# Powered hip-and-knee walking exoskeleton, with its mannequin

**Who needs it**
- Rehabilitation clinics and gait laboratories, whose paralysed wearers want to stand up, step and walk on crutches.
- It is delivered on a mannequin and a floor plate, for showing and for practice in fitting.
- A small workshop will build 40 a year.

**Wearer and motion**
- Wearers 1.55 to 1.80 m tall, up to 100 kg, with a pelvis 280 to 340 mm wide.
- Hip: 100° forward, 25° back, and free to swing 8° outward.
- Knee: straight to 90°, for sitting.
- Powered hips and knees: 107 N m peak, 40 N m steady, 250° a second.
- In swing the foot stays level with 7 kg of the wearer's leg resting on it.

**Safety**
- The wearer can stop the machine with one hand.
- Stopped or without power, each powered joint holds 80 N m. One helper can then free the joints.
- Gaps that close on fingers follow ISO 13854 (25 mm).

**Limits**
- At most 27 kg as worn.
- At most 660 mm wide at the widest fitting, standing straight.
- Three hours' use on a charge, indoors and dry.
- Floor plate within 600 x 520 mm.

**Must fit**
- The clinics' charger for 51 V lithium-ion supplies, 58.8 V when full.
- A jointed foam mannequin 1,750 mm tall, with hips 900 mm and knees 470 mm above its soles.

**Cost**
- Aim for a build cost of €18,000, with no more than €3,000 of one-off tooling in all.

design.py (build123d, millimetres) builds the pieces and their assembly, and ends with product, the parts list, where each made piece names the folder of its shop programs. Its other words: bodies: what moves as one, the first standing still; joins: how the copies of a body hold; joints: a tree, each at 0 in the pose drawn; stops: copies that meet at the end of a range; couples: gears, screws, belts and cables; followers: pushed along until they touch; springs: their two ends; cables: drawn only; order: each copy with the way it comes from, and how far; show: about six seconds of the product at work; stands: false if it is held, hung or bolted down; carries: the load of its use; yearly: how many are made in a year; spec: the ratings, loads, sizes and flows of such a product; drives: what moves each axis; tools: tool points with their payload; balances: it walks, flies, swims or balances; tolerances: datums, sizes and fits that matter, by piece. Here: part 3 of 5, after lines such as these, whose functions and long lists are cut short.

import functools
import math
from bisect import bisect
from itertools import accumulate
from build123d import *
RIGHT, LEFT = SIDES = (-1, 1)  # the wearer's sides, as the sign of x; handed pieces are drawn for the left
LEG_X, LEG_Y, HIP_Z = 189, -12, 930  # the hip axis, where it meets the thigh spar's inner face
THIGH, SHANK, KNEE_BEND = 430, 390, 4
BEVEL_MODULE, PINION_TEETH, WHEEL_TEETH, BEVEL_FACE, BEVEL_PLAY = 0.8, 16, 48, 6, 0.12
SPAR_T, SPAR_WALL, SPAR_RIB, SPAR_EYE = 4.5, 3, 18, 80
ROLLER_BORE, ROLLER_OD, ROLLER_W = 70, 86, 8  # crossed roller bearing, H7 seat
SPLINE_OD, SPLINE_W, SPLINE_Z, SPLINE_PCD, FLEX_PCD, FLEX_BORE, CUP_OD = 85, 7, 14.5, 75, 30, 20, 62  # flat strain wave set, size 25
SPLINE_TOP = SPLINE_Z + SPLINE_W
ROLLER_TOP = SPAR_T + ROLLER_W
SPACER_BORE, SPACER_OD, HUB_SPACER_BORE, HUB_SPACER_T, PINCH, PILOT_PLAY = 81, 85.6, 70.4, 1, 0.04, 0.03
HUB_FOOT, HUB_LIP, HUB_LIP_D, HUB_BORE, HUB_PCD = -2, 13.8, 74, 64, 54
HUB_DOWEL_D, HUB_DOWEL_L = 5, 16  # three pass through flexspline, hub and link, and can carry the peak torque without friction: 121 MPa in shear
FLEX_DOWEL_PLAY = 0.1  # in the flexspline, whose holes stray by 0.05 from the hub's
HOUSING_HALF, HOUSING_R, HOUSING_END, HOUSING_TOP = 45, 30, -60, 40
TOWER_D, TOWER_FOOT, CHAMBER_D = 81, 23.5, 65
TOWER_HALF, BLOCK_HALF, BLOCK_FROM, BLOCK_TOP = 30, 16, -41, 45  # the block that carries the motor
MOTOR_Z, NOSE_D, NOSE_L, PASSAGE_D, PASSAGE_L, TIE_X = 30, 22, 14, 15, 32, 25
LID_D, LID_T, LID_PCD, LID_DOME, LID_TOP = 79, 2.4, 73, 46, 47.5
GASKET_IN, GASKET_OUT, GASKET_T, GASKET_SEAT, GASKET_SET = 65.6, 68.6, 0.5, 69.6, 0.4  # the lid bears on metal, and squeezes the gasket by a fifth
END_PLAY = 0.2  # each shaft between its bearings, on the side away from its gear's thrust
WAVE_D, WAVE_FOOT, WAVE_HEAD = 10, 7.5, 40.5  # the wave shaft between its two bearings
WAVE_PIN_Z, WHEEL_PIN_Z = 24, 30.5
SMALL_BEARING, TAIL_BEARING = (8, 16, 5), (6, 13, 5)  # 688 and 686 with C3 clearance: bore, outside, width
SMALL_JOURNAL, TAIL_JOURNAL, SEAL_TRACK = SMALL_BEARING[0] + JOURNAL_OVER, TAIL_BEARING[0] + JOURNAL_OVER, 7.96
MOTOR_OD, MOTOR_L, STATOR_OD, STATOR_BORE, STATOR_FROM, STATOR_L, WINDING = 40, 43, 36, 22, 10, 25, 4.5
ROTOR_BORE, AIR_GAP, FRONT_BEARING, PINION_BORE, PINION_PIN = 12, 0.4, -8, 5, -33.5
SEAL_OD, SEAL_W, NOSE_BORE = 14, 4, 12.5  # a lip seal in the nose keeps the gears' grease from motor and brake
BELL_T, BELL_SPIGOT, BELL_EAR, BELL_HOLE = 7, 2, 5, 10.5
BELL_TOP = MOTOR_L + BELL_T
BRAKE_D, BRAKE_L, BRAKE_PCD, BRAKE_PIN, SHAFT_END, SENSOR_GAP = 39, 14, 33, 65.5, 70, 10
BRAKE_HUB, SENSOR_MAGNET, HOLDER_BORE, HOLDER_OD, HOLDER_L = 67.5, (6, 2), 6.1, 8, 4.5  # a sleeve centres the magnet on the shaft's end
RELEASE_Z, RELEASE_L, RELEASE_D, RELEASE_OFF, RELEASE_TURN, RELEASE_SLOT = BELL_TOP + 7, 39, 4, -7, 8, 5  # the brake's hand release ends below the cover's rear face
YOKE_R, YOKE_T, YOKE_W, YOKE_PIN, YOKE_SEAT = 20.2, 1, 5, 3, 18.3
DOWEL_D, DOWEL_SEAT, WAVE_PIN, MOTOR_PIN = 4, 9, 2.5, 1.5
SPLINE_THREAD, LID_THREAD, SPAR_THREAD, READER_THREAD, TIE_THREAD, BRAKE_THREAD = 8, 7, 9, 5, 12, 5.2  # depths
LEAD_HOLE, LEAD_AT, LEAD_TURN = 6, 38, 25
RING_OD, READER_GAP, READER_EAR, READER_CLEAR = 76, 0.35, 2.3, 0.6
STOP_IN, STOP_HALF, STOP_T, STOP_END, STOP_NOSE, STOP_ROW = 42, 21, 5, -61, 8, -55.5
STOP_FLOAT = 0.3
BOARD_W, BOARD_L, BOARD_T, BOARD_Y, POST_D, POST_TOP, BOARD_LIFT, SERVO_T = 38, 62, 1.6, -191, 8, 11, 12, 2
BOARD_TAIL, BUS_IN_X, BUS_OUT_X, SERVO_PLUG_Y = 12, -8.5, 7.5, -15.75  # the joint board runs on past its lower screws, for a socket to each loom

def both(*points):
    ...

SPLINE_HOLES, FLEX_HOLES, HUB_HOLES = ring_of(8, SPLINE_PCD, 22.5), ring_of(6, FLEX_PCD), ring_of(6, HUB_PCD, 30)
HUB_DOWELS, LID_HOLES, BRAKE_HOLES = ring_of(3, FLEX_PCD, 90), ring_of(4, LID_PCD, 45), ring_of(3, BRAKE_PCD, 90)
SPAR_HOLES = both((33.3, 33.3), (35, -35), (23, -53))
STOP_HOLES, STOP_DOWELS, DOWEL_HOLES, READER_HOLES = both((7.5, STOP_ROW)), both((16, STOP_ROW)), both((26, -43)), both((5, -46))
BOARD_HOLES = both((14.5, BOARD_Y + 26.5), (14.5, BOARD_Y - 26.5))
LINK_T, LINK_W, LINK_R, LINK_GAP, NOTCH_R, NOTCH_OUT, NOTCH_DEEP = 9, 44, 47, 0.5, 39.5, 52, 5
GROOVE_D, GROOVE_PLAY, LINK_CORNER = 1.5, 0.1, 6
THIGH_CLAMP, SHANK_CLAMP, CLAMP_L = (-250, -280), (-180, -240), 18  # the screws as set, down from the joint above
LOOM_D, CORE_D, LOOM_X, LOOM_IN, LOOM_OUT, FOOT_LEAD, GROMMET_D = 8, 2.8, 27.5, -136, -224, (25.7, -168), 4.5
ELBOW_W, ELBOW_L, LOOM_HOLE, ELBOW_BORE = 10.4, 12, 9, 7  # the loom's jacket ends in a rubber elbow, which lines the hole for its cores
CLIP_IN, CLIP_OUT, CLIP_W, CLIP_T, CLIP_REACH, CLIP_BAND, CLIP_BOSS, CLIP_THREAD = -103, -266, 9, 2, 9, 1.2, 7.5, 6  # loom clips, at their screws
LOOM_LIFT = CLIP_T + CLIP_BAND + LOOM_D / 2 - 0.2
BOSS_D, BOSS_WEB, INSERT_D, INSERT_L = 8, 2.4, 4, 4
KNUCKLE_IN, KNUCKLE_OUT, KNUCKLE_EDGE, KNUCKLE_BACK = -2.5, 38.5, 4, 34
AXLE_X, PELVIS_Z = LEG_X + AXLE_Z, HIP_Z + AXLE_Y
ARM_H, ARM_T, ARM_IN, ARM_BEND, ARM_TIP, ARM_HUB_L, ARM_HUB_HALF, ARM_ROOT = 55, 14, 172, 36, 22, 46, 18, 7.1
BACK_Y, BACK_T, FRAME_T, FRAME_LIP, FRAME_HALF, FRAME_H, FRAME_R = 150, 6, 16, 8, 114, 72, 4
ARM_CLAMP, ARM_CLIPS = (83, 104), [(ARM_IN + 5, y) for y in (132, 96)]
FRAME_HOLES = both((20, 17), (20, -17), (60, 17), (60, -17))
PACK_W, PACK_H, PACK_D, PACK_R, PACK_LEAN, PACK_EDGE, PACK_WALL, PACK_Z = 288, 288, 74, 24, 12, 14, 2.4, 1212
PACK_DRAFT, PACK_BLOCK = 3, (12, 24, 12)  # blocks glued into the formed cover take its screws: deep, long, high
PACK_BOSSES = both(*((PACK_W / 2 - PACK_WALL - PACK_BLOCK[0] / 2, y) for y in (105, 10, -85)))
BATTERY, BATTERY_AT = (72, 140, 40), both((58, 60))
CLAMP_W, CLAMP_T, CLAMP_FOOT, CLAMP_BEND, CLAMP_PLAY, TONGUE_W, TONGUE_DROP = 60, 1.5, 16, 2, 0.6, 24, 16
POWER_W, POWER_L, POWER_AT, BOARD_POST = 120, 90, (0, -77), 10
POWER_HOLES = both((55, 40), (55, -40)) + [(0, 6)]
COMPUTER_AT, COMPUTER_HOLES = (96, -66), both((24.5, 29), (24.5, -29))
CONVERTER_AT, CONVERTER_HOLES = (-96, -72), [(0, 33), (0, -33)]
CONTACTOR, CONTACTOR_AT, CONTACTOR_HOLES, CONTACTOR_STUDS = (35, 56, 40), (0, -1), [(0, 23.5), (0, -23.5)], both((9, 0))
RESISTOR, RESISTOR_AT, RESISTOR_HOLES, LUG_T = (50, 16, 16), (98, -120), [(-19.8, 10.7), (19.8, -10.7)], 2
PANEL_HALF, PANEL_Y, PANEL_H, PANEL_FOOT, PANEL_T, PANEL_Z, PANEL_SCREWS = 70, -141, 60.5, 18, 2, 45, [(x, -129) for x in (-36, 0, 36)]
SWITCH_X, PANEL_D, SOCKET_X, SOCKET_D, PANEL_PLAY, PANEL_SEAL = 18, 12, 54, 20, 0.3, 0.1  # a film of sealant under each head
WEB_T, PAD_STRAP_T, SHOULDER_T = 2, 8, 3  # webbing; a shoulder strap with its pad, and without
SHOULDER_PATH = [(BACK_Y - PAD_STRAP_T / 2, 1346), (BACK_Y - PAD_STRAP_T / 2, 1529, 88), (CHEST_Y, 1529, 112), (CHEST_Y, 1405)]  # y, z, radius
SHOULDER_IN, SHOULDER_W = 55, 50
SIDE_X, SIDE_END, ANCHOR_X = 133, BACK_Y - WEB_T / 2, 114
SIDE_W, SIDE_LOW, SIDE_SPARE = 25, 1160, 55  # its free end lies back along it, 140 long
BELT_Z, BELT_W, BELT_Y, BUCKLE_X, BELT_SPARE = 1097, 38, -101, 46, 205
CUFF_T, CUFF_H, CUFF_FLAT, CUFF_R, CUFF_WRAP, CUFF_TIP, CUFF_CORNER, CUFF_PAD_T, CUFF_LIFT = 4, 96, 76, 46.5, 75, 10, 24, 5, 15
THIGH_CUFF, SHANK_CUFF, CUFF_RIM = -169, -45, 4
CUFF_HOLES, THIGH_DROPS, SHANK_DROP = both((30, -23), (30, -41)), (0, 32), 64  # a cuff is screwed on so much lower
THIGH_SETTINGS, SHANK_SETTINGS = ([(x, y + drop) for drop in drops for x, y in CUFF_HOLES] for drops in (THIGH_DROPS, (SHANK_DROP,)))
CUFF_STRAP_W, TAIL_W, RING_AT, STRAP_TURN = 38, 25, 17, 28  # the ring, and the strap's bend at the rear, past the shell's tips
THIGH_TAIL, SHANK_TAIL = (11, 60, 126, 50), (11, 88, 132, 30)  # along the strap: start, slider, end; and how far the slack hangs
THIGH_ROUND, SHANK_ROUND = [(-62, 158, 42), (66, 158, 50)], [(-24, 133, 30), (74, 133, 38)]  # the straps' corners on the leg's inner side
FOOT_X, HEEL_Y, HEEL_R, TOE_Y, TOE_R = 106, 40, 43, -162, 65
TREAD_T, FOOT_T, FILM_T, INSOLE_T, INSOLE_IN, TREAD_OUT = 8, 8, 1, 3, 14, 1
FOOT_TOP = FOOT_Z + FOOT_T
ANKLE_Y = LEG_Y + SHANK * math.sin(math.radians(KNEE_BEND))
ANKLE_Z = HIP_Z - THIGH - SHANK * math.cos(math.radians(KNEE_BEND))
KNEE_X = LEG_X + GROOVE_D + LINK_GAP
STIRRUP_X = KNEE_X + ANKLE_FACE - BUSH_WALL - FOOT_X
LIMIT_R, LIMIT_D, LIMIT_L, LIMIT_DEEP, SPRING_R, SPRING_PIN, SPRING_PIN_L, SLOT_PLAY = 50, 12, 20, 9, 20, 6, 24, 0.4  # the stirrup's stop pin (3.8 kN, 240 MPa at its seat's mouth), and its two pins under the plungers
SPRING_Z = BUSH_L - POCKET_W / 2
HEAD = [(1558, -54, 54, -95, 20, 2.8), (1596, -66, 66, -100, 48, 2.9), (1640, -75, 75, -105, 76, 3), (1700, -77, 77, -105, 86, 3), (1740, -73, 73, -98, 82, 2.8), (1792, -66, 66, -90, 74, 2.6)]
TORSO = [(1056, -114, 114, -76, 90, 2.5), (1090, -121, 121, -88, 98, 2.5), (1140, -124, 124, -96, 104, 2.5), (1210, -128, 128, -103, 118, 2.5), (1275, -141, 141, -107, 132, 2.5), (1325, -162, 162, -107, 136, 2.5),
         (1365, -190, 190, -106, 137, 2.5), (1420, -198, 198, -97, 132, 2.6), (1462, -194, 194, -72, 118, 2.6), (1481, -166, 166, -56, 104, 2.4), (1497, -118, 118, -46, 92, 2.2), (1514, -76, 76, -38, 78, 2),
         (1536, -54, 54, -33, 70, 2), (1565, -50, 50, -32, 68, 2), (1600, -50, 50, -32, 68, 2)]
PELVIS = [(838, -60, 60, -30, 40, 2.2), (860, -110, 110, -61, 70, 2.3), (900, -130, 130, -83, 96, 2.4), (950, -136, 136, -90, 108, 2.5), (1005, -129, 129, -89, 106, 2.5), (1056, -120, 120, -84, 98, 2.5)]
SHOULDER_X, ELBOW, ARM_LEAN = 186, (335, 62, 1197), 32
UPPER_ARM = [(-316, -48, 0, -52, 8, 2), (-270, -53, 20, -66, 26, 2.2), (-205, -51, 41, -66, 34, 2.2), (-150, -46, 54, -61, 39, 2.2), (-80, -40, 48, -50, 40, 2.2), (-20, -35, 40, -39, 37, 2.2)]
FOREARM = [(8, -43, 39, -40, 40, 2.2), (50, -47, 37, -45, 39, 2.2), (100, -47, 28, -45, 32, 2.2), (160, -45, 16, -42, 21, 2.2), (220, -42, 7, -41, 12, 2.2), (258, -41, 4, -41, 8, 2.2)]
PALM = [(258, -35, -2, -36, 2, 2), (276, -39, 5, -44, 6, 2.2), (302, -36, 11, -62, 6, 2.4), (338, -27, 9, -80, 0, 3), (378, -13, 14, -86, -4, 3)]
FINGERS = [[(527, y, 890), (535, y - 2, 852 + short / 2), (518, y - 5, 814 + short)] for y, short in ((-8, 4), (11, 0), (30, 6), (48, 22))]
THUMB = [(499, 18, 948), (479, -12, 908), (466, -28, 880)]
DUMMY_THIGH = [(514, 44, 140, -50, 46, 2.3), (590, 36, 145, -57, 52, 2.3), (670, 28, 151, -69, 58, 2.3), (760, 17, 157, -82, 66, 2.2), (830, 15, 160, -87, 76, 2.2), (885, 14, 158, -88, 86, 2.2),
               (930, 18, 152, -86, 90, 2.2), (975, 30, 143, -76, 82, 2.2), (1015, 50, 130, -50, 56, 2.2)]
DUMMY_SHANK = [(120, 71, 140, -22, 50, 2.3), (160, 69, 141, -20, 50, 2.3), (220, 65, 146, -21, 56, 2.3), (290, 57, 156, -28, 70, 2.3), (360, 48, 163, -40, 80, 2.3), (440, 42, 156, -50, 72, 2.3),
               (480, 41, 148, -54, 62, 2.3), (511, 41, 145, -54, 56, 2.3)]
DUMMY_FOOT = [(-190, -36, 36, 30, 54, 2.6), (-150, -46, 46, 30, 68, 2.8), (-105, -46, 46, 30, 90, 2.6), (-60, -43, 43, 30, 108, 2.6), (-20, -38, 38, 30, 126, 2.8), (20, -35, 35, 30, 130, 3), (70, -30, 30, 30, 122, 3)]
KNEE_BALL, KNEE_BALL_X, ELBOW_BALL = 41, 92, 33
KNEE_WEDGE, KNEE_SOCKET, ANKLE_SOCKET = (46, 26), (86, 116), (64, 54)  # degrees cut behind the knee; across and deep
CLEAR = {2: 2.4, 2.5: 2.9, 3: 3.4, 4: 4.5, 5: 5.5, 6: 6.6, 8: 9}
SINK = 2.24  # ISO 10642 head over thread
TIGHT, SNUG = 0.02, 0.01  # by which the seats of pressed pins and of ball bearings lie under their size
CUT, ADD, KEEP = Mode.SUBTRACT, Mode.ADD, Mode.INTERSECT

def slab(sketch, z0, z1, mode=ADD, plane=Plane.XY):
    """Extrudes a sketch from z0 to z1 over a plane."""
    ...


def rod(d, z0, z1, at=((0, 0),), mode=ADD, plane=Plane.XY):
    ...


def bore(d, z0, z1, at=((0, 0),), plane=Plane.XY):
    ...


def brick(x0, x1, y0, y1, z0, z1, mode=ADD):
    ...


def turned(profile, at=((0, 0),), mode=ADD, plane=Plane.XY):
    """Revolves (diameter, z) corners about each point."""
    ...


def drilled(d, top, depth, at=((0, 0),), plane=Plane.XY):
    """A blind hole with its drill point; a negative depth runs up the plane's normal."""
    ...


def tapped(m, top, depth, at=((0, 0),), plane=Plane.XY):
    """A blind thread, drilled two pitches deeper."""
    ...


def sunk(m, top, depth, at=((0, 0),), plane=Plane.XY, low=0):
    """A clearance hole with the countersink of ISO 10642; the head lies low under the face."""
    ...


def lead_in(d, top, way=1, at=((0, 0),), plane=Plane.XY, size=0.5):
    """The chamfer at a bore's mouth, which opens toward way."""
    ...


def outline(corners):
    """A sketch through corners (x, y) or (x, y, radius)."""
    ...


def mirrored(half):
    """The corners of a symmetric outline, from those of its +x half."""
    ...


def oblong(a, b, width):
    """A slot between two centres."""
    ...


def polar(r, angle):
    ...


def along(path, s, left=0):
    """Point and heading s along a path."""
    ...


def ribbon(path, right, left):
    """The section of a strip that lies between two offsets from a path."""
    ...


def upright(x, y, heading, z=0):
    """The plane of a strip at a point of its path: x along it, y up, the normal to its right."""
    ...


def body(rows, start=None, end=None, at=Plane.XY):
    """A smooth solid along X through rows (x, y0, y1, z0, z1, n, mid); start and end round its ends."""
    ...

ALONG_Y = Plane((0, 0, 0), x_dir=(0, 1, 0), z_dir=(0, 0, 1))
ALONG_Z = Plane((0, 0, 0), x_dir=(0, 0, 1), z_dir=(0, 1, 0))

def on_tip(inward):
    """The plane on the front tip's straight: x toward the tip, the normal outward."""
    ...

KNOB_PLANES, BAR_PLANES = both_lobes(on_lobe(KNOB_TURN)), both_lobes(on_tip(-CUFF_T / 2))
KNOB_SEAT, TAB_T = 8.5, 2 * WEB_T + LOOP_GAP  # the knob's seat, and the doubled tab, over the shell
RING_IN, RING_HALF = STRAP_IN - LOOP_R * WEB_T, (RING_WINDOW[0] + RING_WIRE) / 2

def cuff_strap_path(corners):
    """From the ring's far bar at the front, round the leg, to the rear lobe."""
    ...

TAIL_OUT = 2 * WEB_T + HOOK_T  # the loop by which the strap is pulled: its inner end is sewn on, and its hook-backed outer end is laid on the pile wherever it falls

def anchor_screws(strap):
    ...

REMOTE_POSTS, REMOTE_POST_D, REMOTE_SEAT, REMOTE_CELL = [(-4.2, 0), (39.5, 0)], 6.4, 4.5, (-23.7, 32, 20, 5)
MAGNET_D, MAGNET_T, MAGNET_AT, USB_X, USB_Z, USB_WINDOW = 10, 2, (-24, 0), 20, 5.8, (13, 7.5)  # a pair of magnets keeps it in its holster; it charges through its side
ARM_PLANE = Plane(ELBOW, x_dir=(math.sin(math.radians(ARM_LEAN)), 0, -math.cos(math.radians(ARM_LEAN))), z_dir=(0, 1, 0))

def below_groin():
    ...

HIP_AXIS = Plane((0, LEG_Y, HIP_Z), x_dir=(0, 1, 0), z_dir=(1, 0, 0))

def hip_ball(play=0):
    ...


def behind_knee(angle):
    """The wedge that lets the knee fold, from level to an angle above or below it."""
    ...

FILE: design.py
def make_dummy_head():
    with BuildPart() as head:
        add(body(HEAD, (20, "dome"), (42, "dome"), ALONG_Z))
        rod(TORSO[-1][2] * 2 + 1, 1500, TORSO[-1][0], [(0, (TORSO[-1][3] + TORSO[-1][4]) / 2)], CUT)
    return head.part


def make_dummy_torso():
    with BuildPart() as torso:
        add(body(TORSO, at=ALONG_Z))
        brick(-SHOULDER_X, SHOULDER_X, -200, 200, 1000, 1700, KEEP)
    return torso.part


def make_dummy_pelvis():
    with BuildPart() as pelvis:
        add(body(PELVIS, end=(6, "flat"), at=ALONG_Z))
        for plane in (Plane.XZ, Plane((0, 0, 0), x_dir=(-1, 0, 0), z_dir=(0, 1, 0))):
            slab(below_groin(), -150, 150, CUT, plane)
        for plane in (HIP_AXIS, -HIP_AXIS):
            turned(hip_ball(1), mode=CUT, plane=plane)
    return pelvis.part


@functools.cache
def make_dummy_upper_arm():
    with BuildPart() as arm:
        add(body(UPPER_ARM, (30, "dome"), (6, "flat"), ARM_PLANE))
        brick(0, SHOULDER_X, -200, 200, 1000, 1700, CUT)
    return arm.part


@functools.cache
def make_dummy_forearm():
    with BuildPart() as arm:
        add(body(FOREARM, (6, "flat"), (4, "flat"), ARM_PLANE))
        across = Plane(ELBOW, z_dir=ARM_PLANE.x_dir)
        turned([(0, UPPER_ARM[-1][0]), (2 * ELBOW_BALL - 10, UPPER_ARM[-1][0]), (2 * ELBOW_BALL, -10), (2 * ELBOW_BALL, 0), (2 * ELBOW_BALL - 10, 14), (0, 14)], plane=across)
    return arm.part


def finger(joints, d):
    """A tapering finger along a curve through its joints, with a round tip."""
    line = Edge.make_spline([Vector(p) for p in joints])
    rings = [(0, 1.05), (0.25, 1.05), (0.5, 1), (0.75, 0.92), (0.88, 0.85), (0.96, 0.65), (1, 0.25)]
    return Solid.make_loft([Wire.make_circle(size * d / 2, Plane(line @ t, x_dir=(line % t).cross(Vector(0, 1, 0)), z_dir=line % t)) for t, size in rings])


@functools.cache
def make_dummy_hand():
    with BuildPart() as hand:
        add(body(PALM, end=(9, "flat"), at=ARM_PLANE))
        for joints in FINGERS:
            add(finger(joints, 17.5))
        add(finger(THUMB, 25))
    return hand.part


@functools.cache
def make_dummy_thigh():
    with BuildPart(mode=Mode.PRIVATE) as room:
        slab(below_groin(), -150, 150, plane=Plane.XZ.shift_origin((1.5, 0, -1.5)))
        turned(hip_ball(), plane=HIP_AXIS)
    with BuildPart() as thigh:
        add(body(DUMMY_THIGH, (8, "flat"), at=ALONG_Z))
        add(room.part, mode=KEEP)
        slab(behind_knee(KNEE_WEDGE[0]), 0, 200, CUT, Plane.YZ)
        with Locations((KNEE_BALL_X, LEG_Y, HIP_Z - THIGH)):
            Sphere(KNEE_BALL, rotation=(0, 90, 0))
    return thigh.part


@functools.cache
def make_dummy_shank():
    top = DUMMY_SHANK[-1][0]
    with BuildPart() as shank:
        add(body(DUMMY_SHANK, (4, "flat"), (3, "flat"), ALONG_Z))
        slab(behind_knee(-KNEE_WEDGE[1]), 0, 200, CUT, Plane.YZ)
        turned([(0, top), (KNEE_SOCKET[0], top), (KNEE_SOCKET[0], top - KNEE_SOCKET[1] + 45), (KNEE_SOCKET[0] - 36, top - KNEE_SOCKET[1]), (0, top - KNEE_SOCKET[1])], [(KNEE_BALL_X + 1, LEG_Y + 8)], CUT)
    return shank.part


def make_dummy_foot():
    top = DUMMY_SHANK[0][0] - 1
    with BuildPart() as foot:
        add(body([(*r[:3], r[3] - 6, *r[4:], r[3] + 14) for r in DUMMY_FOOT], (26, "dome"), (24, "dome"), ALONG_Y))
        rod(ANKLE_SOCKET[0] + 8, 50, top, [(0, ANKLE_Y)])
        brick(-80, 80, -250, 100, 0, FOOT_TOP + FILM_T + INSOLE_T, CUT)
        brick(-80, 80, -250, 100, top, 200, CUT)
        bore(ANKLE_SOCKET[0], top - ANKLE_SOCKET[1], top, [(0, ANKLE_Y)])
    return foot.part


# ================================================================ drive module
END_FACE = Plane((0, HOUSING_END, MOTOR_Z), x_dir=(1, 0, 0), z_dir=(0, -1, 0))  # the motor's own frame
TIE_HOLES = both((TIE_X, 0))
READER_WAY, WAY_W, WAY_DEEP = ((0, HOUSING_END - 3), (0, -48)), 4, 3


def housing_outline():
    return outline(mirrored([(HOUSING_HALF, HOUSING_HALF, HOUSING_R), (HOUSING_HALF, -14, 20), (39, -38, 12), (TOWER_HALF, HOUSING_END)]))


def tower_outline():
    with BuildSketch() as tower:
        Circle(TOWER_D / 2)
        add(outline(mirrored([(TOWER_HALF, -20), (TOWER_HALF, HOUSING_END)])))
        fillet([v for v in tower.vertices() if abs(abs(v.X) - TOWER_HALF) < 0.01 and v.Y > -40], 7)
    return tower.sketch


def block_outline():
    return outline(mirrored([(BLOCK_HALF, BLOCK_FROM, 2), (BLOCK_HALF, HOUSING_END)]))


def make_drive_housing():
    with BuildPart() as housing:
        slab(housing_outline(), SPAR_T, TOWER_FOOT)
        slab(tower_outline(), TOWER_FOOT, HOUSING_TOP)
        slab(block_outline(), HOUSING_TOP, BLOCK_TOP)
        bore(ROLLER_OD, SPAR_T, SPLINE_Z)
        bore(SPLINE_OD, SPLINE_Z, SPLINE_TOP)
        bore(CHAMBER_D, SPLINE_TOP, HOUSING_TOP)
        lead_in(ROLLER_OD, SPAR_T, -1, size=0.3)
        bore(GASKET_SEAT, HOUSING_TOP - GASKET_SET, HOUSING_TOP)
        lead_in(CHAMBER_D, HOUSING_TOP - GASKET_SET, size=0.3)
        tapped(3, SPLINE_TOP, -SPLINE_THREAD, SPLINE_HOLES)
        tapped(2.5, HOUSING_TOP, LID_THREAD, LID_HOLES)
        tapped(4, SPAR_T, -SPAR_THREAD, SPAR_HOLES + STOP_HOLES)
        tapped(2, SPAR_T, -READER_THREAD, READER_HOLES)
        drilled(DOWEL_D - TIGHT, SPAR_T, -DOWEL_SEAT, DOWEL_HOLES)
        slab(oblong(*READER_WAY, WAY_W), SPAR_T, SPAR_T + WAY_DEEP, CUT)
        bore(NOSE_D, -NOSE_L - 0.5, 0, plane=END_FACE)
        lead_in(NOSE_D, 0, plane=END_FACE)
        bore(PASSAGE_D, -PASSAGE_L, 0, plane=END_FACE)
        tapped(4, 0, TIE_THREAD, TIE_HOLES, END_FACE)
    return housing.part


def hub_profile():
    seat, foot, pilot = SMALL_BEARING[1] + SNUG, HUB_FOOT, FLEX_BORE - PILOT_PLAY
    return [(0, foot), (ROLLER_BORE - 1, foot), (ROLLER_BORE, foot + 0.5), (ROLLER_BORE, ROLLER_TOP), (HUB_LIP_D, ROLLER_TOP), (HUB_LIP_D, HUB_LIP), (HUB_BORE, HUB_LIP), (HUB_BORE, SPAR_T),
            (pilot, SPAR_T), (pilot, WAVE_FOOT - 0.3), (pilot - 0.6, WAVE_FOOT), (seat + 0.6, WAVE_FOOT), (seat, WAVE_FOOT - 0.3), (seat, WAVE_FOOT - SMALL_BEARING[2]),
            (13, WAVE_FOOT - SMALL_BEARING[2]), (13, 1.5), (0, 1.5)]


def make_output_hub():
    """The link clamps the inner ring against the hub's lip, through its spacer and the encoder's steel ring. The wave shaft's bearing slides into its H7 seat."""
    with BuildPart() as hub:
        turned(hub_profile())
        bore(5, HUB_FOOT, SPAR_T, FLEX_HOLES + HUB_HOLES)
        bore(HUB_DOWEL_D - TIGHT, HUB_FOOT, SPAR_T, HUB_DOWELS)
    return hub.part


def tube(bore_d, outside, z0, z1):
    with BuildPart() as ring:
        turned([(bore_d, z0), (outside, z0), (outside, z1), (bore_d, z1)])
    return ring.part


def make_spacer_ring():
    return tube(SPACER_BORE, SPACER_OD, -PINCH, SPLINE_Z - ROLLER_TOP)


def make_hub_spacer():
    return tube(HUB_SPACER_BORE, RING_OD, 0, HUB_SPACER_T)


def make_roller_outer():
    return tube(78.6, ROLLER_OD, SPAR_T, ROLLER_TOP)


def make_roller_inner():
    return tube(ROLLER_BORE, 78.4, SPAR_T, ROLLER_TOP)


def make_circular_spline():
    with BuildPart() as spline:
        add(tube(CUP_OD + 1.7, SPLINE_OD, SPLINE_Z, SPLINE_TOP))
        bore(CLEAR[3], SPLINE_Z, SPLINE_TOP, SPLINE_HOLES)
        bore(5.8, SPLINE_Z, SPLINE_Z + 3.2, SPLINE_HOLES)
    return spline.part


FLEX_BOSS = SPAR_T + 2.5


def make_flexspline():
    """The hub's pilot centres it. Its six screws, at 11 kN each, hold 148 N m by friction; the dowels back them up, bedded in retaining compound."""
    with BuildPart() as cup:
        turned([(FLEX_BORE, SPAR_T), (40, SPAR_T), (40, SPAR_T + 1.4), (CUP_OD, SPAR_T + 1.4), (CUP_OD, SPLINE_Z + 0.5), (CUP_OD + 1.4, SPLINE_Z + 0.5), (CUP_OD + 1.4, SPLINE_TOP), (CUP_OD - 1, SPLINE_TOP),
                (CUP_OD - 1, SPAR_T + 1.9), (40, SPAR_T + 1.9), (40, FLEX_BOSS), (FLEX_BORE, FLEX_BOSS)])
        bore(CLEAR[5], SPAR_T, FLEX_BOSS, FLEX_HOLES)
        bore(HUB_DOWEL_D + FLEX_DOWEL_PLAY, SPAR_T, FLEX_BOSS, HUB_DOWELS)
    return cup.part


def cross_hole(d, z):
    bore(d, -12, 12, plane=Plane((0, 0, z), x_dir=(0, 1, 0), z_dir=(1, 0, 0)))


def make_wave_generator():
    with BuildPart() as cam:
        turned([(WAVE_D, 15.2), (CUP_OD - 1.2, 15.2), (CUP_OD - 1.2, SPLINE_TOP), (46, SPLINE_TOP), (46, 19.5), (16, 19.5), (16, WAVE_PIN_Z + 3), (WAVE_D, WAVE_PIN_Z + 3)])
        cross_hole(WAVE_PIN, WAVE_PIN_Z)
    return cam.part


def wave_profile():
    """Its journals are ground to k5."""
    d, w, foot = SMALL_JOURNAL, SMALL_BEARING[2], WAVE_FOOT + END_PLAY
    return [(d - 0.6, WAVE_FOOT - w), (d, WAVE_FOOT - w + 0.3), (d, foot), (WAVE_D - 0.6, foot), (WAVE_D - 0.02, foot + 0.3), (WAVE_D - 0.02, WAVE_HEAD - 0.3), (WAVE_D - 0.6, WAVE_HEAD), (d, WAVE_HEAD),
            (d, WAVE_HEAD + w - 0.3), (d - 0.6, WAVE_HEAD + w)]


def make_wave_shaft():
    with BuildPart() as shaft:
        profile = wave_profile()
        turned([(0, profile[0][1]), *profile, (0, profile[-1][1])])
        cross_hole(WAVE_PIN, WAVE_PIN_Z)
        cross_hole(WAVE_PIN, WHEEL_PIN_Z)
    return shaft.part


def bevel_gear(teeth, mate, first, blank):
    """A straight bevel gear about z, its cone's apex at the origin and its teeth at +z; blank closes it from heel to toe."""
    cone = math.atan2(teeth, mate)
    reach = BEVEL_MODULE * math.hypot(teeth, mate) / 2
    pitch, toe, rake = reach * math.tan(cone), 1 - BEVEL_FACE / reach, math.radians(20)

    def on_cone(r, scale=1.0):
        return scale * r * math.cos(cone), scale * (reach / math.cos(cone) - r * math.sin(cone))

    def flank(r, side, scale):
        roll = math.acos(min(pitch * math.cos(rake) / r, 1))
        half = (math.pi * BEVEL_MODULE / 2 - BEVEL_PLAY) / (2 * pitch) + math.tan(rake) - rake - math.tan(roll) + roll
        radius, z = on_cone(r, scale)
        return radius * math.cos(half / math.cos(cone)), side * radius * math.sin(half / math.cos(cone)), z

    root, tip = pitch - 1.25 * BEVEL_MODULE, pitch + 0.95 * BEVEL_MODULE
    levels = [root - 0.2, pitch - 0.3 * BEVEL_MODULE, pitch + 0.3 * BEVEL_MODULE, tip]
    ends = [Wire.make_polygon([(x, y, on_cone(r, scale)[1] - (x - on_cone(r, scale)[0]) * math.tan(cone)) for side, order in ((1, levels), (-1, levels[::-1])) for r in order for x, y, _ in [flank(r, side, scale)]])
            for scale in (0.995, toe + 0.005)]
    tooth = Solid.make_loft(ends, ruled=True)
    with BuildPart() as gear:
        turned([(2 * r, z) for r, z in (on_cone(root, toe), on_cone(root), on_cone(root - 0.8))] + blank + [(2 * r, z) for r, z in [on_cone(root - 0.6, toe)]])
        add([tooth.moved(Rot(0, 0, first + 360 * k / teeth)) for k in range(teeth)])
    return gear.part


def make_bevel_wheel():
    foot = WHEEL_PIN_Z - MOTOR_Z - 3
    with BuildPart() as wheel:
        add(bevel_gear(WHEEL_TEETH, PINION_TEETH, 180 / WHEEL_TEETH, [(34, 9.6), (WAVE_D, 9.6), (WAVE_D, foot), (16, foot), (16, 6), (24, 6)]))
        cross_hole(WAVE_PIN, WHEEL_PIN_Z - MOTOR_Z)
    return wheel.part


PINION_BACK = 30  # from the cones' apex


def make_bevel_pinion():
    with BuildPart() as pinion:
        add(bevel_gear(PINION_TEETH, WHEEL_TEETH, 0, [(9.4, PINION_BACK), (PINION_BORE, PINION_BACK), (PINION_BORE, 14.1)]))
        cross_hole(MOTOR_PIN, PINION_PIN - HOUSING_END)
    return pinion.part


LID_RIM = HOUSING_TOP + LID_T


def lid_profile():
    seat, top = SMALL_BEARING[1] + SNUG, WAVE_HEAD + SMALL_BEARING[2]
    return [(0, LID_TOP), (26, LID_TOP), (LID_DOME + 14, LID_RIM), (LID_D, LID_RIM), (LID_D, HOUSING_TOP), (CHAMBER_D - 0.04, HOUSING_TOP), (CHAMBER_D - 0.04, HOUSING_TOP - 1.5), (CHAMBER_D - 1, HOUSING_TOP - 2),
            (CHAMBER_D - 5, HOUSING_TOP - 2), (CHAMBER_D - 5, WAVE_HEAD), (seat + 0.6, WAVE_HEAD), (seat, WAVE_HEAD + 0.3), (seat, top), (13, top), (13, top + 0.6), (0, top + 0.6)]


def make_gear_lid():
    with BuildPart() as lid:
        turned(lid_profile())
        bore(CLEAR[2.5], HOUSING_TOP, LID_RIM, LID_HOLES)
    return lid.part


def make_gasket():
    return tube(GASKET_IN, GASKET_OUT, 0, GASKET_T)


LEAD_PLANE = Plane((0, 0, LEAD_AT), x_dir=(0, 0, 1), z_dir=(*polar(1, -LEAD_TURN), 0))


def motor_profile():
    """Outside from the nose back, then inside from the back forward."""
    seat, room = SMALL_BEARING[1] - SNUG, STATOR_OD + 0.04
    return ([(NOSE_D - 1, -NOSE_L), (NOSE_D - 0.03, 0.5 - NOSE_L), (NOSE_D - 0.03, 0), (MOTOR_OD - 1, 0), (MOTOR_OD, 0.5), (MOTOR_OD, MOTOR_L)],
            [(room + 1, MOTOR_L), (room, MOTOR_L - 0.5), (room, STATOR_FROM), (STATOR_OD - 2, STATOR_FROM), (STATOR_OD - 2, 3), (seat + 1, 3), (seat, 2.5), (seat, FRONT_BEARING), (NOSE_BORE, FRONT_BEARING),
             (NOSE_BORE, SEAL_W - NOSE_L), (SEAL_OD, SEAL_W - NOSE_L), (SEAL_OD, 0.8 - NOSE_L), (SEAL_OD + 0.6, -NOSE_L)])


def make_motor_housing():
    with BuildPart() as housing:
        outside, inside = motor_profile()
        turned(outside + inside)
        bore(LEAD_HOLE, 10, 30, plane=LEAD_PLANE)
    return housing.part


def make_shaft_seal():
    """Its open side faces the gears."""
    with BuildPart() as seal:
        d = SMALL_BEARING[0]
        turned([(SEAL_OD, 0), (SEAL_OD, SEAL_W), (d + 1, SEAL_W), (d - 0.3, 1.4), (d - 0.3, 1), (d + 0.8, 0.4), (d + 2, 0.4), (d + 2.4, SEAL_W - 1), (SEAL_OD - 2, SEAL_W - 1), (SEAL_OD - 2, 0)])
    return seal.part


def bell_outline():
    with BuildSketch() as bell:
        Circle(MOTOR_OD / 2)
        SlotCenterToCenter(2 * TIE_X, 2 * BELL_EAR)
        fillet([v for v in bell.vertices() if abs(v.X) < MOTOR_OD / 2 and abs(abs(v.Y) - BELL_EAR) < 0.01], 4.5)
    return bell.sketch


TAIL_SEAT = MOTOR_L - BELL_SPIGOT + TAIL_BEARING[2] + 1.5


def make_end_bell():
    with BuildPart() as bell:
        slab(bell_outline(), MOTOR_L, BELL_TOP)
        rod(STATOR_OD, MOTOR_L - BELL_SPIGOT, MOTOR_L)
        bore(TAIL_BEARING[1] - SNUG, MOTOR_L - BELL_SPIGOT, TAIL_SEAT)
        lead_in(TAIL_BEARING[1], MOTOR_L - BELL_SPIGOT, -1)
        bore(BELL_HOLE, TAIL_SEAT, BELL_TOP)
        bore(CLEAR[4], MOTOR_L, BELL_TOP, TIE_HOLES)
        tapped(2.5, BELL_TOP, BRAKE_THREAD, BRAKE_HOLES)
    return bell.part


def rotor_profile():
    """Its journals are ground to k5, and the seal's track is plunge-ground, free of lead."""
    front, tail, back = FRONT_BEARING + SMALL_BEARING[2] + END_PLAY, TAIL_SEAT - TAIL_BEARING[2], HOUSING_END + PINION_BACK
    tip = HOUSING_END + 14.5
    return [(PINION_BORE - 0.4, tip), (PINION_BORE - 0.02, tip + 0.4), (PINION_BORE - 0.02, back), (7, back), (7.8, back + 1), (7.8, -NOSE_L - 2), (SEAL_TRACK, -NOSE_L - 1), (SEAL_TRACK, FRONT_BEARING - 1),
            (SMALL_JOURNAL, FRONT_BEARING - 0.5), (SMALL_JOURNAL, front), (10, front), (10, 5), (14, 7), (14, STATOR_FROM), (ROTOR_BORE - 0.04, STATOR_FROM), (ROTOR_BORE - 0.04, STATOR_FROM + STATOR_L),
            (8, STATOR_FROM + STATOR_L + 2), (8, tail), (TAIL_JOURNAL, tail), (TAIL_JOURNAL, TAIL_SEAT + 0.5), (5.97, TAIL_SEAT + 1), (5.97, SHAFT_END - 0.3), (5.4, SHAFT_END)]


def make_rotor_shaft():
    with BuildPart() as shaft:
        profile = rotor_profile()
        turned([(0, profile[0][1]), *profile, (0, SHAFT_END)])
        cross_hole(MOTOR_PIN, PINION_PIN)
        cross_hole(MOTOR_PIN, BRAKE_PIN)
    return shaft.part


def make_stator():
    with BuildPart() as stator:
        add(tube(STATOR_BORE, STATOR_OD, STATOR_FROM, STATOR_FROM + STATOR_L))
        add(tube(STATOR_BORE + 1.5, STATOR_OD - 4, STATOR_FROM - WINDING, STATOR_FROM + STATOR_L + WINDING))
    return stator.part


def make_rotor():
    return tube(ROTOR_BORE, STATOR_BORE - 2 * AIR_GAP, STATOR_FROM, STATOR_FROM + STATOR_L)


def make_brake_body():
    with BuildPart() as brake:
        add(tube(10, BRAKE_D, BELL_TOP, BELL_TOP + BRAKE_L))
        bore(28, BELL_TOP + 1.5, BELL_TOP + 3.9)
        bore(CLEAR[2.5], BELL_TOP, BELL_TOP + BRAKE_L, BRAKE_HOLES)
        for side in SIDES:
            bore(YOKE_PIN + 0.1, side * (YOKE_SEAT - 0.05), side * YOKE_R, [(0, RELEASE_Z)], Plane.XZ)
    return brake.part


def make_brake_lever():
    """The brake's hand release, about its pivot. Pushed down the limb it lifts the armature with no power, and stays there past centre until it is pushed back,
    so that one helper frees joint after joint. The computer tries each brake against its motor before it starts, and so finds one that was left open."""
    with BuildPart() as lever:
        add(tube(2 * YOKE_R, 2 * (YOKE_R + YOKE_T), -YOKE_W / 2, YOKE_W / 2))
        rod(RELEASE_D, 0, RELEASE_L, [(RELEASE_OFF, 0)], plane=Plane.YZ)
        fillet(lever.edges().sort_by(Axis.X)[-1], 1.5)
        bore(2 * YOKE_R, -YOKE_W, YOKE_W)
        brick(-BRAKE_D, -YOKE_PIN, -BRAKE_D, BRAKE_D, -YOKE_W, YOKE_W, CUT)
        for side in SIDES:
            rod(YOKE_PIN, side * YOKE_SEAT, side * (YOKE_R + YOKE_T / 2), plane=Plane.XZ)
    return lever.part


def make_brake_disc():
    with BuildPart() as disc:
        add(tube(6, 9, BELL_TOP + 0.5, BRAKE_HUB))
        add(tube(6, 27, BELL_TOP + 1.6, BELL_TOP + 3.8))
        cross_hole(MOTOR_PIN, BRAKE_PIN)
    return disc.part


SENSOR_Z = BELL_TOP + BRAKE_L + SENSOR_GAP


def make_motor_encoder():
    with BuildPart() as encoder:
        rod(BRAKE_D, SENSOR_Z, SENSOR_Z + BOARD_T)
        brick(-2.5, 2.5, -2.2, 2.2, SENSOR_Z - 1, SENSOR_Z)
        brick(-6, 6, -11, -6, SENSOR_Z + BOARD_T, SENSOR_Z + BOARD_T + 4.5)  # its socket
        bore(CLEAR[2.5], SENSOR_Z, SENSOR_Z + BOARD_T, BRAKE_HOLES)
    return encoder.part


def make_magnet(d, thick):
    with BuildPart() as magnet:
        rod(d, 0, thick)
    return magnet.part


def make_magnet_holder():
    return tube(HOLDER_BORE, HOLDER_OD, 0, HOLDER_L)


def make_encoder_ring():
    """It is bonded on the hub with retaining compound."""
    return tube(ROLLER_BORE + 0.04, RING_OD, HUB_SPACER_T - LINK_GAP, SPAR_T)


def make_encoder_reader():
    with BuildPart() as reader:
        brick(-8, 8, -49, -36, SPAR_T - READER_EAR, SPAR_T)
        brick(-8, 8, -43, -36, 0.6, SPAR_T)
        bore(RING_OD + 2 * READER_GAP, 0, SPAR_T)
        bore(ROLLER_OD, SPAR_T - READER_CLEAR, SPAR_T)  # its head stands clear of the output bearing
        bore(CLEAR[2], 0, SPAR_T, READER_HOLES)
    return reader.part


def stop_outline():
    with BuildSketch() as block:
        add(outline(mirrored([(STOP_NOSE * STOP_IN / LINK_R, -STOP_IN, 1), (STOP_NOSE, -LINK_R - 1.5, 1), (STOP_HALF, -LINK_R - 2.5, 2), (STOP_HALF, STOP_END, 2)])))
    return block.sketch


def stop_slot():
    """It lies along the line of the two dowels, and keeps the block from turning about the first."""
    x, y = STOP_DOWELS[1]
    return oblong((x - STOP_FLOAT, y), (x + STOP_FLOAT, y), DOWEL_D + TIGHT)


def make_stop_block():
    with BuildPart() as block:
        slab(stop_outline(), 0, STOP_T)
        sunk(4, 0, -STOP_T, STOP_HOLES)
        bore(DOWEL_D, 0, STOP_T, STOP_DOWELS[:1])
        slab(stop_slot(), 0, STOP_T, CUT)
    return block.part


def make_servo_drive():
    """Its base plate bridges the spar's four posts."""
    with BuildPart() as drive:
        brick(-BOARD_W / 2, BOARD_W / 2, BOARD_Y - BOARD_L / 2, BOARD_Y + BOARD_L / 2, POST_TOP, POST_TOP + SERVO_T)
        brick(-16, 16, BOARD_Y - 20, BOARD_Y + 20, POST_TOP + SERVO_T, POST_TOP + SERVO_T + 10)
        brick(-9, 9, BOARD_Y + 20, BOARD_Y + 28, POST_TOP + SERVO_T, POST_TOP + SERVO_T + 8)  # supply, motor and encoder sockets
        brick(-9, 9, BOARD_Y - 28, BOARD_Y - 20, POST_TOP + SERVO_T, POST_TOP + SERVO_T + 8)  # control socket, and the supply on to the knee
        bore(CLEAR[3], POST_TOP, POST_TOP + SERVO_T, BOARD_HOLES)
    return drive.part


def bare_board(wide, long, holes, middle=0):
    with BuildPart() as board:
        with BuildSketch(), Locations((0, middle)):
            RectangleRounded(wide, long, 2)
        extrude(amount=BOARD_T)
        bore(3.2, 0, BOARD_T, holes)
    return board.part


def make_joint_board():
    return bare_board(BOARD_W, BOARD_L + BOARD_TAIL, [(x, y - BOARD_Y) for x, y in BOARD_HOLES], -BOARD_TAIL / 2)


# Own frame: origin at the pack's middle on the back plate's rear face, y up, z rearward.
PACK_FOOT = PELVIS_Z - FRAME_H / 2 - PACK_Z

CLAMP_SPAN = BATTERY[0] + CLAMP_PLAY
CLAMP_HOLES = both((CLAMP_SPAN / 2 + CLAMP_T + CLAMP_FOOT / 2 + 1, 0))


def shifted(points, by):
    return [(x + by[0], y + by[1]) for x, y in points]


UNIT_HOLES = shifted(CONVERTER_HOLES, CONVERTER_AT) + shifted(RESISTOR_HOLES, RESISTOR_AT)
BACK_M3 = shifted(POWER_HOLES, POWER_AT) + shifted(COMPUTER_HOLES, COMPUTER_AT) + UNIT_HOLES
BACK_M4, LUG_HOLES = [hole for at in BATTERY_AT for hole in shifted(CLAMP_HOLES, at)], shifted(CONTACTOR_HOLES, CONTACTOR_AT) + PANEL_SCREWS
BACK_M5 = shifted(FRAME_HOLES, (0, PELVIS_Z - PACK_Z))
ANCHOR_AT = {strap: [Pos(-side * x, z - PACK_Z) * Rot(0, 0, 90 + side * turn) for side in SIDES]
             for strap, x, z, turn in ((BELT_W, ANCHOR_X, BELT_Z, 90), (SIDE_W, ANCHOR_X, SIDE_LOW, 90), (SHOULDER_W, SHOULDER_IN + SHOULDER_W / 2, SHOULDER_PATH[0][1], 0))}
ANCHORS = [tuple((place * Pos(*at)).position)[:2] for strap, places in ANCHOR_AT.items() for place in places for at in anchor_screws(strap)]
STOP_LEAD, STOP_LEAD_D, STOP_GROMMET = (-115, 100), 4, 6


def back_outline():
    half = PACK_W / 2
    with BuildSketch() as plate:
        add(outline(mirrored([(half, PACK_H / 2, PACK_R), (half, -PACK_H / 2 - 6, 8), (FRAME_HALF, -PACK_H / 2 - 6, 8), (FRAME_HALF, PACK_FOOT, FRAME_R)])))
        with Locations(STOP_LEAD):
            Circle(STOP_GROMMET / 2, mode=CUT)
    return plate.sketch


def make_back_plate():
    with BuildPart() as plate:
        slab(back_outline(), -BACK_T, 0)
        bore(3, -BACK_T, 0, BACK_M3)
        bore(4, -BACK_T, 0, BACK_M4 + LUG_HOLES + ANCHORS)
        sunk(5, -BACK_T, -BACK_T, BACK_M5)
        sunk(3, -BACK_T, -BACK_T, PACK_BOSSES)
    return plate.part


PACK_SKIRT, PACK_GAP, VENT_D, VENT_PITCH = 49, 0.5, 4, 12
PANEL_FACE = Plane.XZ.offset(-PANEL_Y)
PANEL_HOLES, SOCKET_HOLES = both((-SWITCH_X, PANEL_Z)), both((-SOCKET_X, PANEL_Z))  # the wearer's right first
VENTS = [(VENT_PITCH * column, side * (66 + VENT_PITCH * row)) for side in SIDES for row in range(4) for column in range(-3, 4)]


def drafted(z):
    return z * math.tan(math.radians(PACK_DRAFT))


def pack_shape(inset):
    foot, slope = -1 if inset else 0, math.atan2(PACK_D - PACK_SKIRT, PACK_LEAN - drafted(PACK_SKIRT))
    with BuildPart() as shape:
        for z, lean in ((foot, drafted(foot)), (PACK_SKIRT, drafted(PACK_SKIRT)), (PACK_D - inset, PACK_LEAN - inset * (1 - math.tan(slope / 2)))):
            with BuildSketch(Plane.XY.offset(z)):
                RectangleRounded(PACK_W - 2 * (inset + lean), PACK_H - 2 * (inset + lean), PACK_R - inset)
        loft(ruled=True)
        fillet(shape.faces().sort_by(Axis.Z)[-1].edges(), PACK_EDGE - inset)
    return shape.part


def panel_path():
    return [(PANEL_Y + PANEL_FOOT, PANEL_T / 2), (PANEL_Y + PANEL_T / 2, PANEL_T / 2, CLAMP_BEND + PANEL_T / 2), (PANEL_Y + PANEL_T / 2, PANEL_H)]


def make_socket_panel():
    with BuildPart() as panel:
        slab(ribbon(panel_path(), -PANEL_T / 2, PANEL_T / 2), -PANEL_HALF, PANEL_HALF, plane=Plane.YZ)
        fillet(panel.edges().filter_by(Axis.Y).group_by(Axis.Z)[-1], PANEL_T)
        bore(PANEL_D + PANEL_PLAY, -PANEL_T, 0, PANEL_HOLES, PANEL_FACE)
        bore(SOCKET_D + PANEL_PLAY, -PANEL_T, 0, SOCKET_HOLES, PANEL_FACE)
        bore(CLEAR[4], 0, PANEL_T, PANEL_SCREWS)
    return panel.part


def make_pack_cover():
    with BuildPart() as shell:
        add(pack_shape(0))
        add(pack_shape(PACK_WALL), mode=CUT)
        brick(-PACK_W, PACK_W, -PACK_H, PACK_H, -1, PACK_GAP, CUT)  # the trimmed rim stands clear of the plate
        brick(-PANEL_HALF - PACK_GAP, PANEL_HALF + PACK_GAP, -PACK_H, PANEL_Y + PANEL_FOOT, 0, PANEL_H + PACK_GAP, CUT)
        bore(VENT_D, PACK_D - 5, PACK_D + 1, VENTS)
    return shell.part


def make_cover_block():
    deep, long, high = PACK_BLOCK
    with BuildPart() as block:
        slab(outline([(-deep / 2, 0), (deep / 2, 0), (deep / 2 - drafted(high), high), (-deep / 2, high)]), -long / 2, long / 2, plane=Plane.XZ)
        bore(INSERT_D, 0, high)
    return block.part


def make_battery():
    with BuildPart() as pack:
        brick(-BATTERY[0] / 2, BATTERY[0] / 2, -BATTERY[1] / 2, BATTERY[1] / 2, 0, BATTERY[2])
        fillet(pack.edges(), 5)
    return pack.part


def clamp_path():
    wall, top, end = (CLAMP_SPAN + CLAMP_T) / 2, BATTERY[2] + CLAMP_T / 2, CLAMP_SPAN / 2 + CLAMP_T + CLAMP_FOOT
    r = CLAMP_BEND + CLAMP_T / 2
    return [(-end, CLAMP_T / 2), (-wall, CLAMP_T / 2, r), (-wall, top, r), (wall, top, r), (wall, CLAMP_T / 2, r), (end, CLAMP_T / 2)]


def tongue_path():
    end, top, r = (BATTERY[1] + CLAMP_PLAY + CLAMP_T) / 2, BATTERY[2] + CLAMP_T / 2, CLAMP_BEND + CLAMP_T / 2
    return [(-end, top - TONGUE_DROP), (-end, top, r), (end, top, r), (end, top - TONGUE_DROP)]


def make_battery_clamp():
    with BuildPart() as clamp:
        slab(ribbon(clamp_path(), -CLAMP_T / 2, CLAMP_T / 2), -CLAMP_W / 2, CLAMP_W / 2, plane=Plane.XZ)
        slab(ribbon(tongue_path(), -CLAMP_T / 2, CLAMP_T / 2), -TONGUE_W / 2, TONGUE_W / 2, plane=Plane.YZ)
        bore(CLEAR[4], 0, CLAMP_T, CLAMP_HOLES)
    return clamp.part


def make_power_board():
    return bare_board(POWER_W, POWER_L, POWER_HOLES)


def make_computer():
    with BuildPart() as computer:
        add(bare_board(56, 66, COMPUTER_HOLES))
        brick(-18, 18, -18, 18, BOARD_T, 14)
        brick(-16, 16, -33, -24, BOARD_T, 9)  # sockets
    return computer.part


def make_converter():
    with BuildPart() as converter:
        brick(-20, 20, -38, 38, 0, LUG_T)
        brick(-20, 20, -28, 28, LUG_T, 22)
        bore(CLEAR[3], 0, LUG_T, CONVERTER_HOLES)
    return converter.part


def make_contactor():
    across, long, high = CONTACTOR
    with BuildPart() as contactor:
        slab(oblong((0, (across - long) / 2), (0, (long - across) / 2), across), 0, LUG_T)
        rod(across, LUG_T, high)
        rod(8, high, high + 5, CONTACTOR_STUDS)
        bore(CLEAR[4], 0, LUG_T, CONTACTOR_HOLES)
    return contactor.part


def make_dump_resistor():
    long, wide, high = RESISTOR
    with BuildPart() as resistor:
        brick(-long / 2, long / 2, -wide / 2, wide / 2, 0, high)
        for x, y in RESISTOR_HOLES:
            brick(x - 5, x + 5, 0, y + math.copysign(4, y), 0, LUG_T)
        rod(3, -long / 2 - 8, long / 2 + 8, [(0, high / 2)], plane=Plane.YZ)  # terminals
        bore(CLEAR[3], 0, LUG_T, RESISTOR_HOLES)
        bore(6.4, LUG_T, high, RESISTOR_HOLES)
    return resistor.part


def panel_unit(head, deep, d=PANEL_D):
    """A socket or switch for a round hole."""
    with BuildPart() as unit:
        rod(d + 2, 0, head)
        rod(d, -deep, 0)
    return unit.part


def make_charge_socket():
    with BuildPart() as socket:
        add(panel_unit(2, 18))
        bore(5.7, -9, 2)
        rod(2.5, -9, 0)
    return socket.part


def make_power_switch():
    return panel_unit(3.5, 20)


PLUG_D, PLUG_L, PLUG_ON, SOCKET_DEEP = 24, 45, 8, 14


def make_leg_socket():
    with BuildPart() as socket:
        add(panel_unit(2, SOCKET_DEEP, SOCKET_D))
        rod(SOCKET_D, 2, 2 + PLUG_ON)
    return socket.part


def make_leg_plug():
    with BuildPart() as plug:
        turned([(SOCKET_D, 0), (PLUG_D, 0), (PLUG_D, PLUG_L - 15), (LOOM_D + 4, PLUG_L), (0, PLUG_L), (0, PLUG_ON + 0.5), (SOCKET_D, PLUG_ON + 0.5)])
    return plug.part


def make_loom_clip():
    """A screw-on mount with its tie: the screw at the origin, the loom along y."""
    ring = Plane((0, -CLIP_REACH, LOOM_LIFT), x_dir=(1, 0, 0), z_dir=(0, 1, 0))
    with BuildPart() as clip:
        slab(oblong((0, 0), (0, -CLIP_REACH), CLIP_W), 0, CLIP_T)
        rod(LOOM_D + 2 * CLIP_BAND, -2, 2, plane=ring)
        bore(LOOM_D, -2, 2, plane=ring)
        sunk(3, CLIP_T, CLIP_T)
    return clip.part


def make_loom_elbow():
    """It sits in the spar below z = 0; the loom comes from +y."""
    mouth = Plane((0, 0, LOOM_LIFT), x_dir=(1, 0, 0), z_dir=(0, 1, 0))
    with BuildPart() as elbow:
        with BuildSketch():
            Circle(ELBOW_W / 2)
            Circle(ELBOW_BORE / 2, mode=CUT)
        revolve(axis=Axis((0, LOOM_LIFT, 0), (-1, 0, 0)), revolution_arc=90)
        turned([(LOOM_D, LOOM_LIFT), (ELBOW_W, LOOM_LIFT), (ELBOW_W, ELBOW_L), (LOOM_D, ELBOW_L)], plane=mouth)
        turned([(ELBOW_BORE, 0), (LOOM_HOLE, 0), (LOOM_HOLE, -SPAR_T), (LOOM_HOLE + 0.6, -SPAR_T), (LOOM_HOLE - 0.6, -SPAR_T - 1.5), (ELBOW_BORE, -SPAR_T - 1.5)])
    return elbow.part


def make_remote_board():
    with BuildPart() as board:
        brick(0, 35, -10, 10, 0, 1.2)
        brick(8, 24, -2, 8, 1.2, 4)
        brick(USB_X - 4.5, USB_X + 4.5, -10, -3, 1.2, 4.4)  # USB-C socket
    return board.part


def make_remote_cell():
    with BuildPart() as cell:
        brick(-REMOTE_CELL[1] / 2, REMOTE_CELL[1] / 2, -REMOTE_CELL[2] / 2, REMOTE_CELL[2] / 2, 0, REMOTE_CELL[3])
    return cell.part


# ================================================================ standard parts
SOCKET_HEAD = {2: (3.8, 1.5), 2.5: (4.5, 2), 3: (5.5, 2.5), 4: (7, 3), 5: (8.5, 4), 6: (10, 5), 8: (13, 6)}  # ISO 4762: head, key
BUTTON_HEAD = {2.5: (4.7, 1.4, 1.5), 3: (5.7, 1.65, 2), 4: (7.6, 2.2, 2.5), 5: (9.5, 2.75, 3), 6: (10.5, 3.3, 4), 8: (14, 4.4, 5)}  # ISO 7380: head, height, key


def hexagon(across, z0, z1, mode=CUT):
    with BuildSketch(mode=Mode.PRIVATE) as key:
        RegularPolygon(across / 2, 6, major_radius=False)
    slab(key.sketch, z0, z1, mode)


def shank_of(m, length):
    return [(0, -length), (0.78 * m, -length), (m, 0.12 * m - length)]


def make_cap_screw(m, length):
    head, key = SOCKET_HEAD[m]
    with BuildPart() as screw:
        turned([*shank_of(m, length), (m, 0), (head, 0), (head, 0.9 * m), (0.9 * head, m), (0, m)])
        hexagon(key, 0.45 * m, m)
    return screw.part


def make_sunk_screw(m, length):
    with BuildPart() as screw:
        turned([*shank_of(m, length), (m, (m - SINK * m) / 2), (SINK * m, 0), (0, 0)])
        hexagon(BUTTON_HEAD[m][2], -0.44 * m, 0)
    return screw.part


def make_button_screw(m, length):
    head, high, key = BUTTON_HEAD[m]
    with BuildPart() as screw:
        turned([*shank_of(m, length), (m, 0), (head, 0), (head, 0.15 * high), (0.9 * head, 0.4 * high), (0.68 * head, 0.75 * high), (0.45 * head, high), (0, high)])
        hexagon(key, 0.25 * high, high)
    return screw.part


def make_dowel(d, length):
    with BuildPart() as pin:
        turned([(0, 0), (0.8 * d, 0), (d, 0.1 * d), (d, length - 0.1 * d), (0.8 * d, length), (0, length)])
    return pin.part


def make_spring_pin(d, length):
    return tube(0.6 * d, d, -length / 2, length / 2)


def make_bearing_ring(size, outer):
    d, outside, wide = size
    race = d + 0.32 * (outside - d)
    return tube(race + 0.1, outside, 0, wide) if outer else tube(d, race, 0, wide)


def make_flanged_bush(d, outside, length, flange):
    wall = (outside - d) / 2
    with BuildPart() as bush:
        turned([(d, wall - length), (outside - 0.4, wall - length), (outside, wall - length + 0.6), (outside, 0), (flange, 0), (flange, wall), (d + wall, wall), (d, wall / 2)])
    return bush.part


def make_grommet(hole, panel):
    with BuildPart() as grommet:
        turned([(hole - 1.8, -1), (hole + 2, -1), (hole + 2, 0), (hole, 0), (hole, panel), (hole + 2, panel), (hole + 2, panel + 1), (hole - 1.8, panel + 1)])
    return grommet.part


def make_tapping_screw():
    with BuildPart() as screw:
        turned([(0, -9.5), (0.4, -9.5), (2.2, -7.7), (2.2, 0), (4.2, 0), (4.2, 1.1), (2.8, 1.8), (0, 1.8)])
        brick(-1.1, 1.1, -0.25, 0.25, 0.7, 2, CUT)
        brick(-0.25, 0.25, -1.1, 1.1, 0.7, 2, CUT)
    return screw.part


def make_nut(m, across, high):
    with BuildPart() as nut:
        hexagon(across, 0, high, ADD)
        bore(m, 0, high)
    return nut.part


def make_standoff(length, stud):
    with BuildPart() as post:
        hexagon(5.5, 0, length, ADD)
        rod(3, -stud, 0)
        bore(3, length - 7, length)
    return post.part


# ================================================================ places
def limb(side, x, z, lean=0):
    return Pos(side * x, LEG_Y, z) * Rot(lean, 0, 0) * Plane((0, 0, 0), x_dir=(0, side, 0), z_dir=(side, 0, 0)).location


def spread(frames, points, z, turn=Rot()):
    return [frame * Pos(x, y, z) * turn for frame in frames for x, y in points]


OVER, ACROSS = Rot(180, 0, 0), Rot(0, 90, 0)
HIPS = [limb(side, LEG_X, HIP_Z) for side in SIDES]
KNEE_LINKS = [limb(side, KNEE_X, HIP_Z - THIGH) for side in SIDES]
KNEES = [limb(side, KNEE_X, HIP_Z - THIGH, KNEE_BEND) for side in SIDES]
DRIVES, OUTPUTS = HIPS + KNEES, HIPS + KNEE_LINKS  # right hip, left hip, right knee, left knee
MOTORS = [drive * END_FACE.location for drive in DRIVES]
APEXES = [drive * Pos(0, 0, MOTOR_Z) for drive in DRIVES]
LEVERS = [motor * Pos(0, 0, RELEASE_Z) * Rot(0, 180 * (side == RIGHT), 0) for motor, side in zip(MOTORS, SIDES * 2)]  # to the rear
MOTOR_CASES = [motor * Rot(0, 0, (2 * LEAD_TURN - 180) * (side == LEFT)) for motor, side in zip(MOTORS, SIDES * 2)]  # the lead to the front
AXLES = [Plane((side * AXLE_X, LEG_Y + KNUCKLE_BACK, PELVIS_Z), x_dir=(0, 0, 1), z_dir=(0, 1, 0)).location for side in SIDES]
ARMS = [Pos(0, 0, PELVIS_Z) * Rot(0, 180 * (side == RIGHT), 0) for side in SIDES]
FEET = [Pos(side * FOOT_X, 0, 0) for side in SIDES]
ANKLES = [Plane((side * (FOOT_X + STIRRUP_X), ANKLE_Y, ANKLE_Z), x_dir=(0, side, 0), z_dir=(side, 0, 0)).location * Rot(0, 0, side * KNEE_BEND) for side in SIDES]
CUFFS = [drive * Pos(0, height, -CUFF_LIFT) * Rot(-90, 0, 0) for drive, height in zip(DRIVES, (THIGH_CUFF, THIGH_CUFF, SHANK_CUFF - SHANK_DROP, SHANK_CUFF - SHANK_DROP))]
CUFF_SEATS = [CUFF_HOLES] * 2 + [SHANK_SETTINGS] * 2  # the holes in use, in each cuff's own frame
LOBES = [cuff * Rot(0, 180 * (side == RIGHT), 0) for cuff, side in zip(CUFFS, SIDES * 2)]  # cap and strap turned so that they face the front
STRAP_PATHS = [cuff_strap_path(corners) for corners in (THIGH_ROUND, THIGH_ROUND, SHANK_ROUND, SHANK_ROUND)]
RINGS = [lobe * on_tip(RING_IN).location * Pos(CUFF_TIP / 2 + RING_AT, 0) for lobe in LOBES]
BARS = [lobe * plane.offset(under).location for lobe in LOBES for plane, under in zip(BAR_PLANES, (TAB_T, WEB_T))]
CLIPS, ELBOWS = ([drive * Pos(side * LOOM_X, y) * Rot(0, 180, 0) for drive, side in zip(DRIVES, SIDES * 2)] for y in (CLIP_IN, LOOM_IN))
KNEE_CLIPS, KNEE_ELBOWS = ([hip * Pos(side * LOOM_X, y) * OVER for hip, side in zip(HIPS, SIDES)] for y in (CLIP_OUT, LOOM_OUT))
HIP_CLIPS = [Pos(side * x, y, PELVIS_Z - ARM_H / 2) * Rot(0, 180, 0) for side in SIDES for x, y in ARM_CLIPS]
PLUNGERS = spread(ANKLES, both((SPRING_R, SPRING_PIN / 2)), SPRING_Z, Rot(-90, 0, 0))
LENGTH_SCREWS = [spread([drive], [(0, y) for y in heights], GROOVE_D - LINK_T, OVER) for drive, heights in zip(DRIVES, (THIGH_CLAMP, THIGH_CLAMP, SHANK_CLAMP, SHANK_CLAMP))]
SLIDERS = [lobe * upright(*along(path, tail[1], TAIL_OUT + WEB_T / 2), -side * (tail[3] - 2)).location * OVER
           for lobe, path, tail, side in zip(LOBES, STRAP_PATHS, (THIGH_TAIL, THIGH_TAIL, SHANK_TAIL, SHANK_TAIL), SIDES * 2)]
PACK = Plane((0, BACK_Y + BACK_T, PACK_Z), x_dir=(-1, 0, 0), z_dir=(0, 1, 0)).location
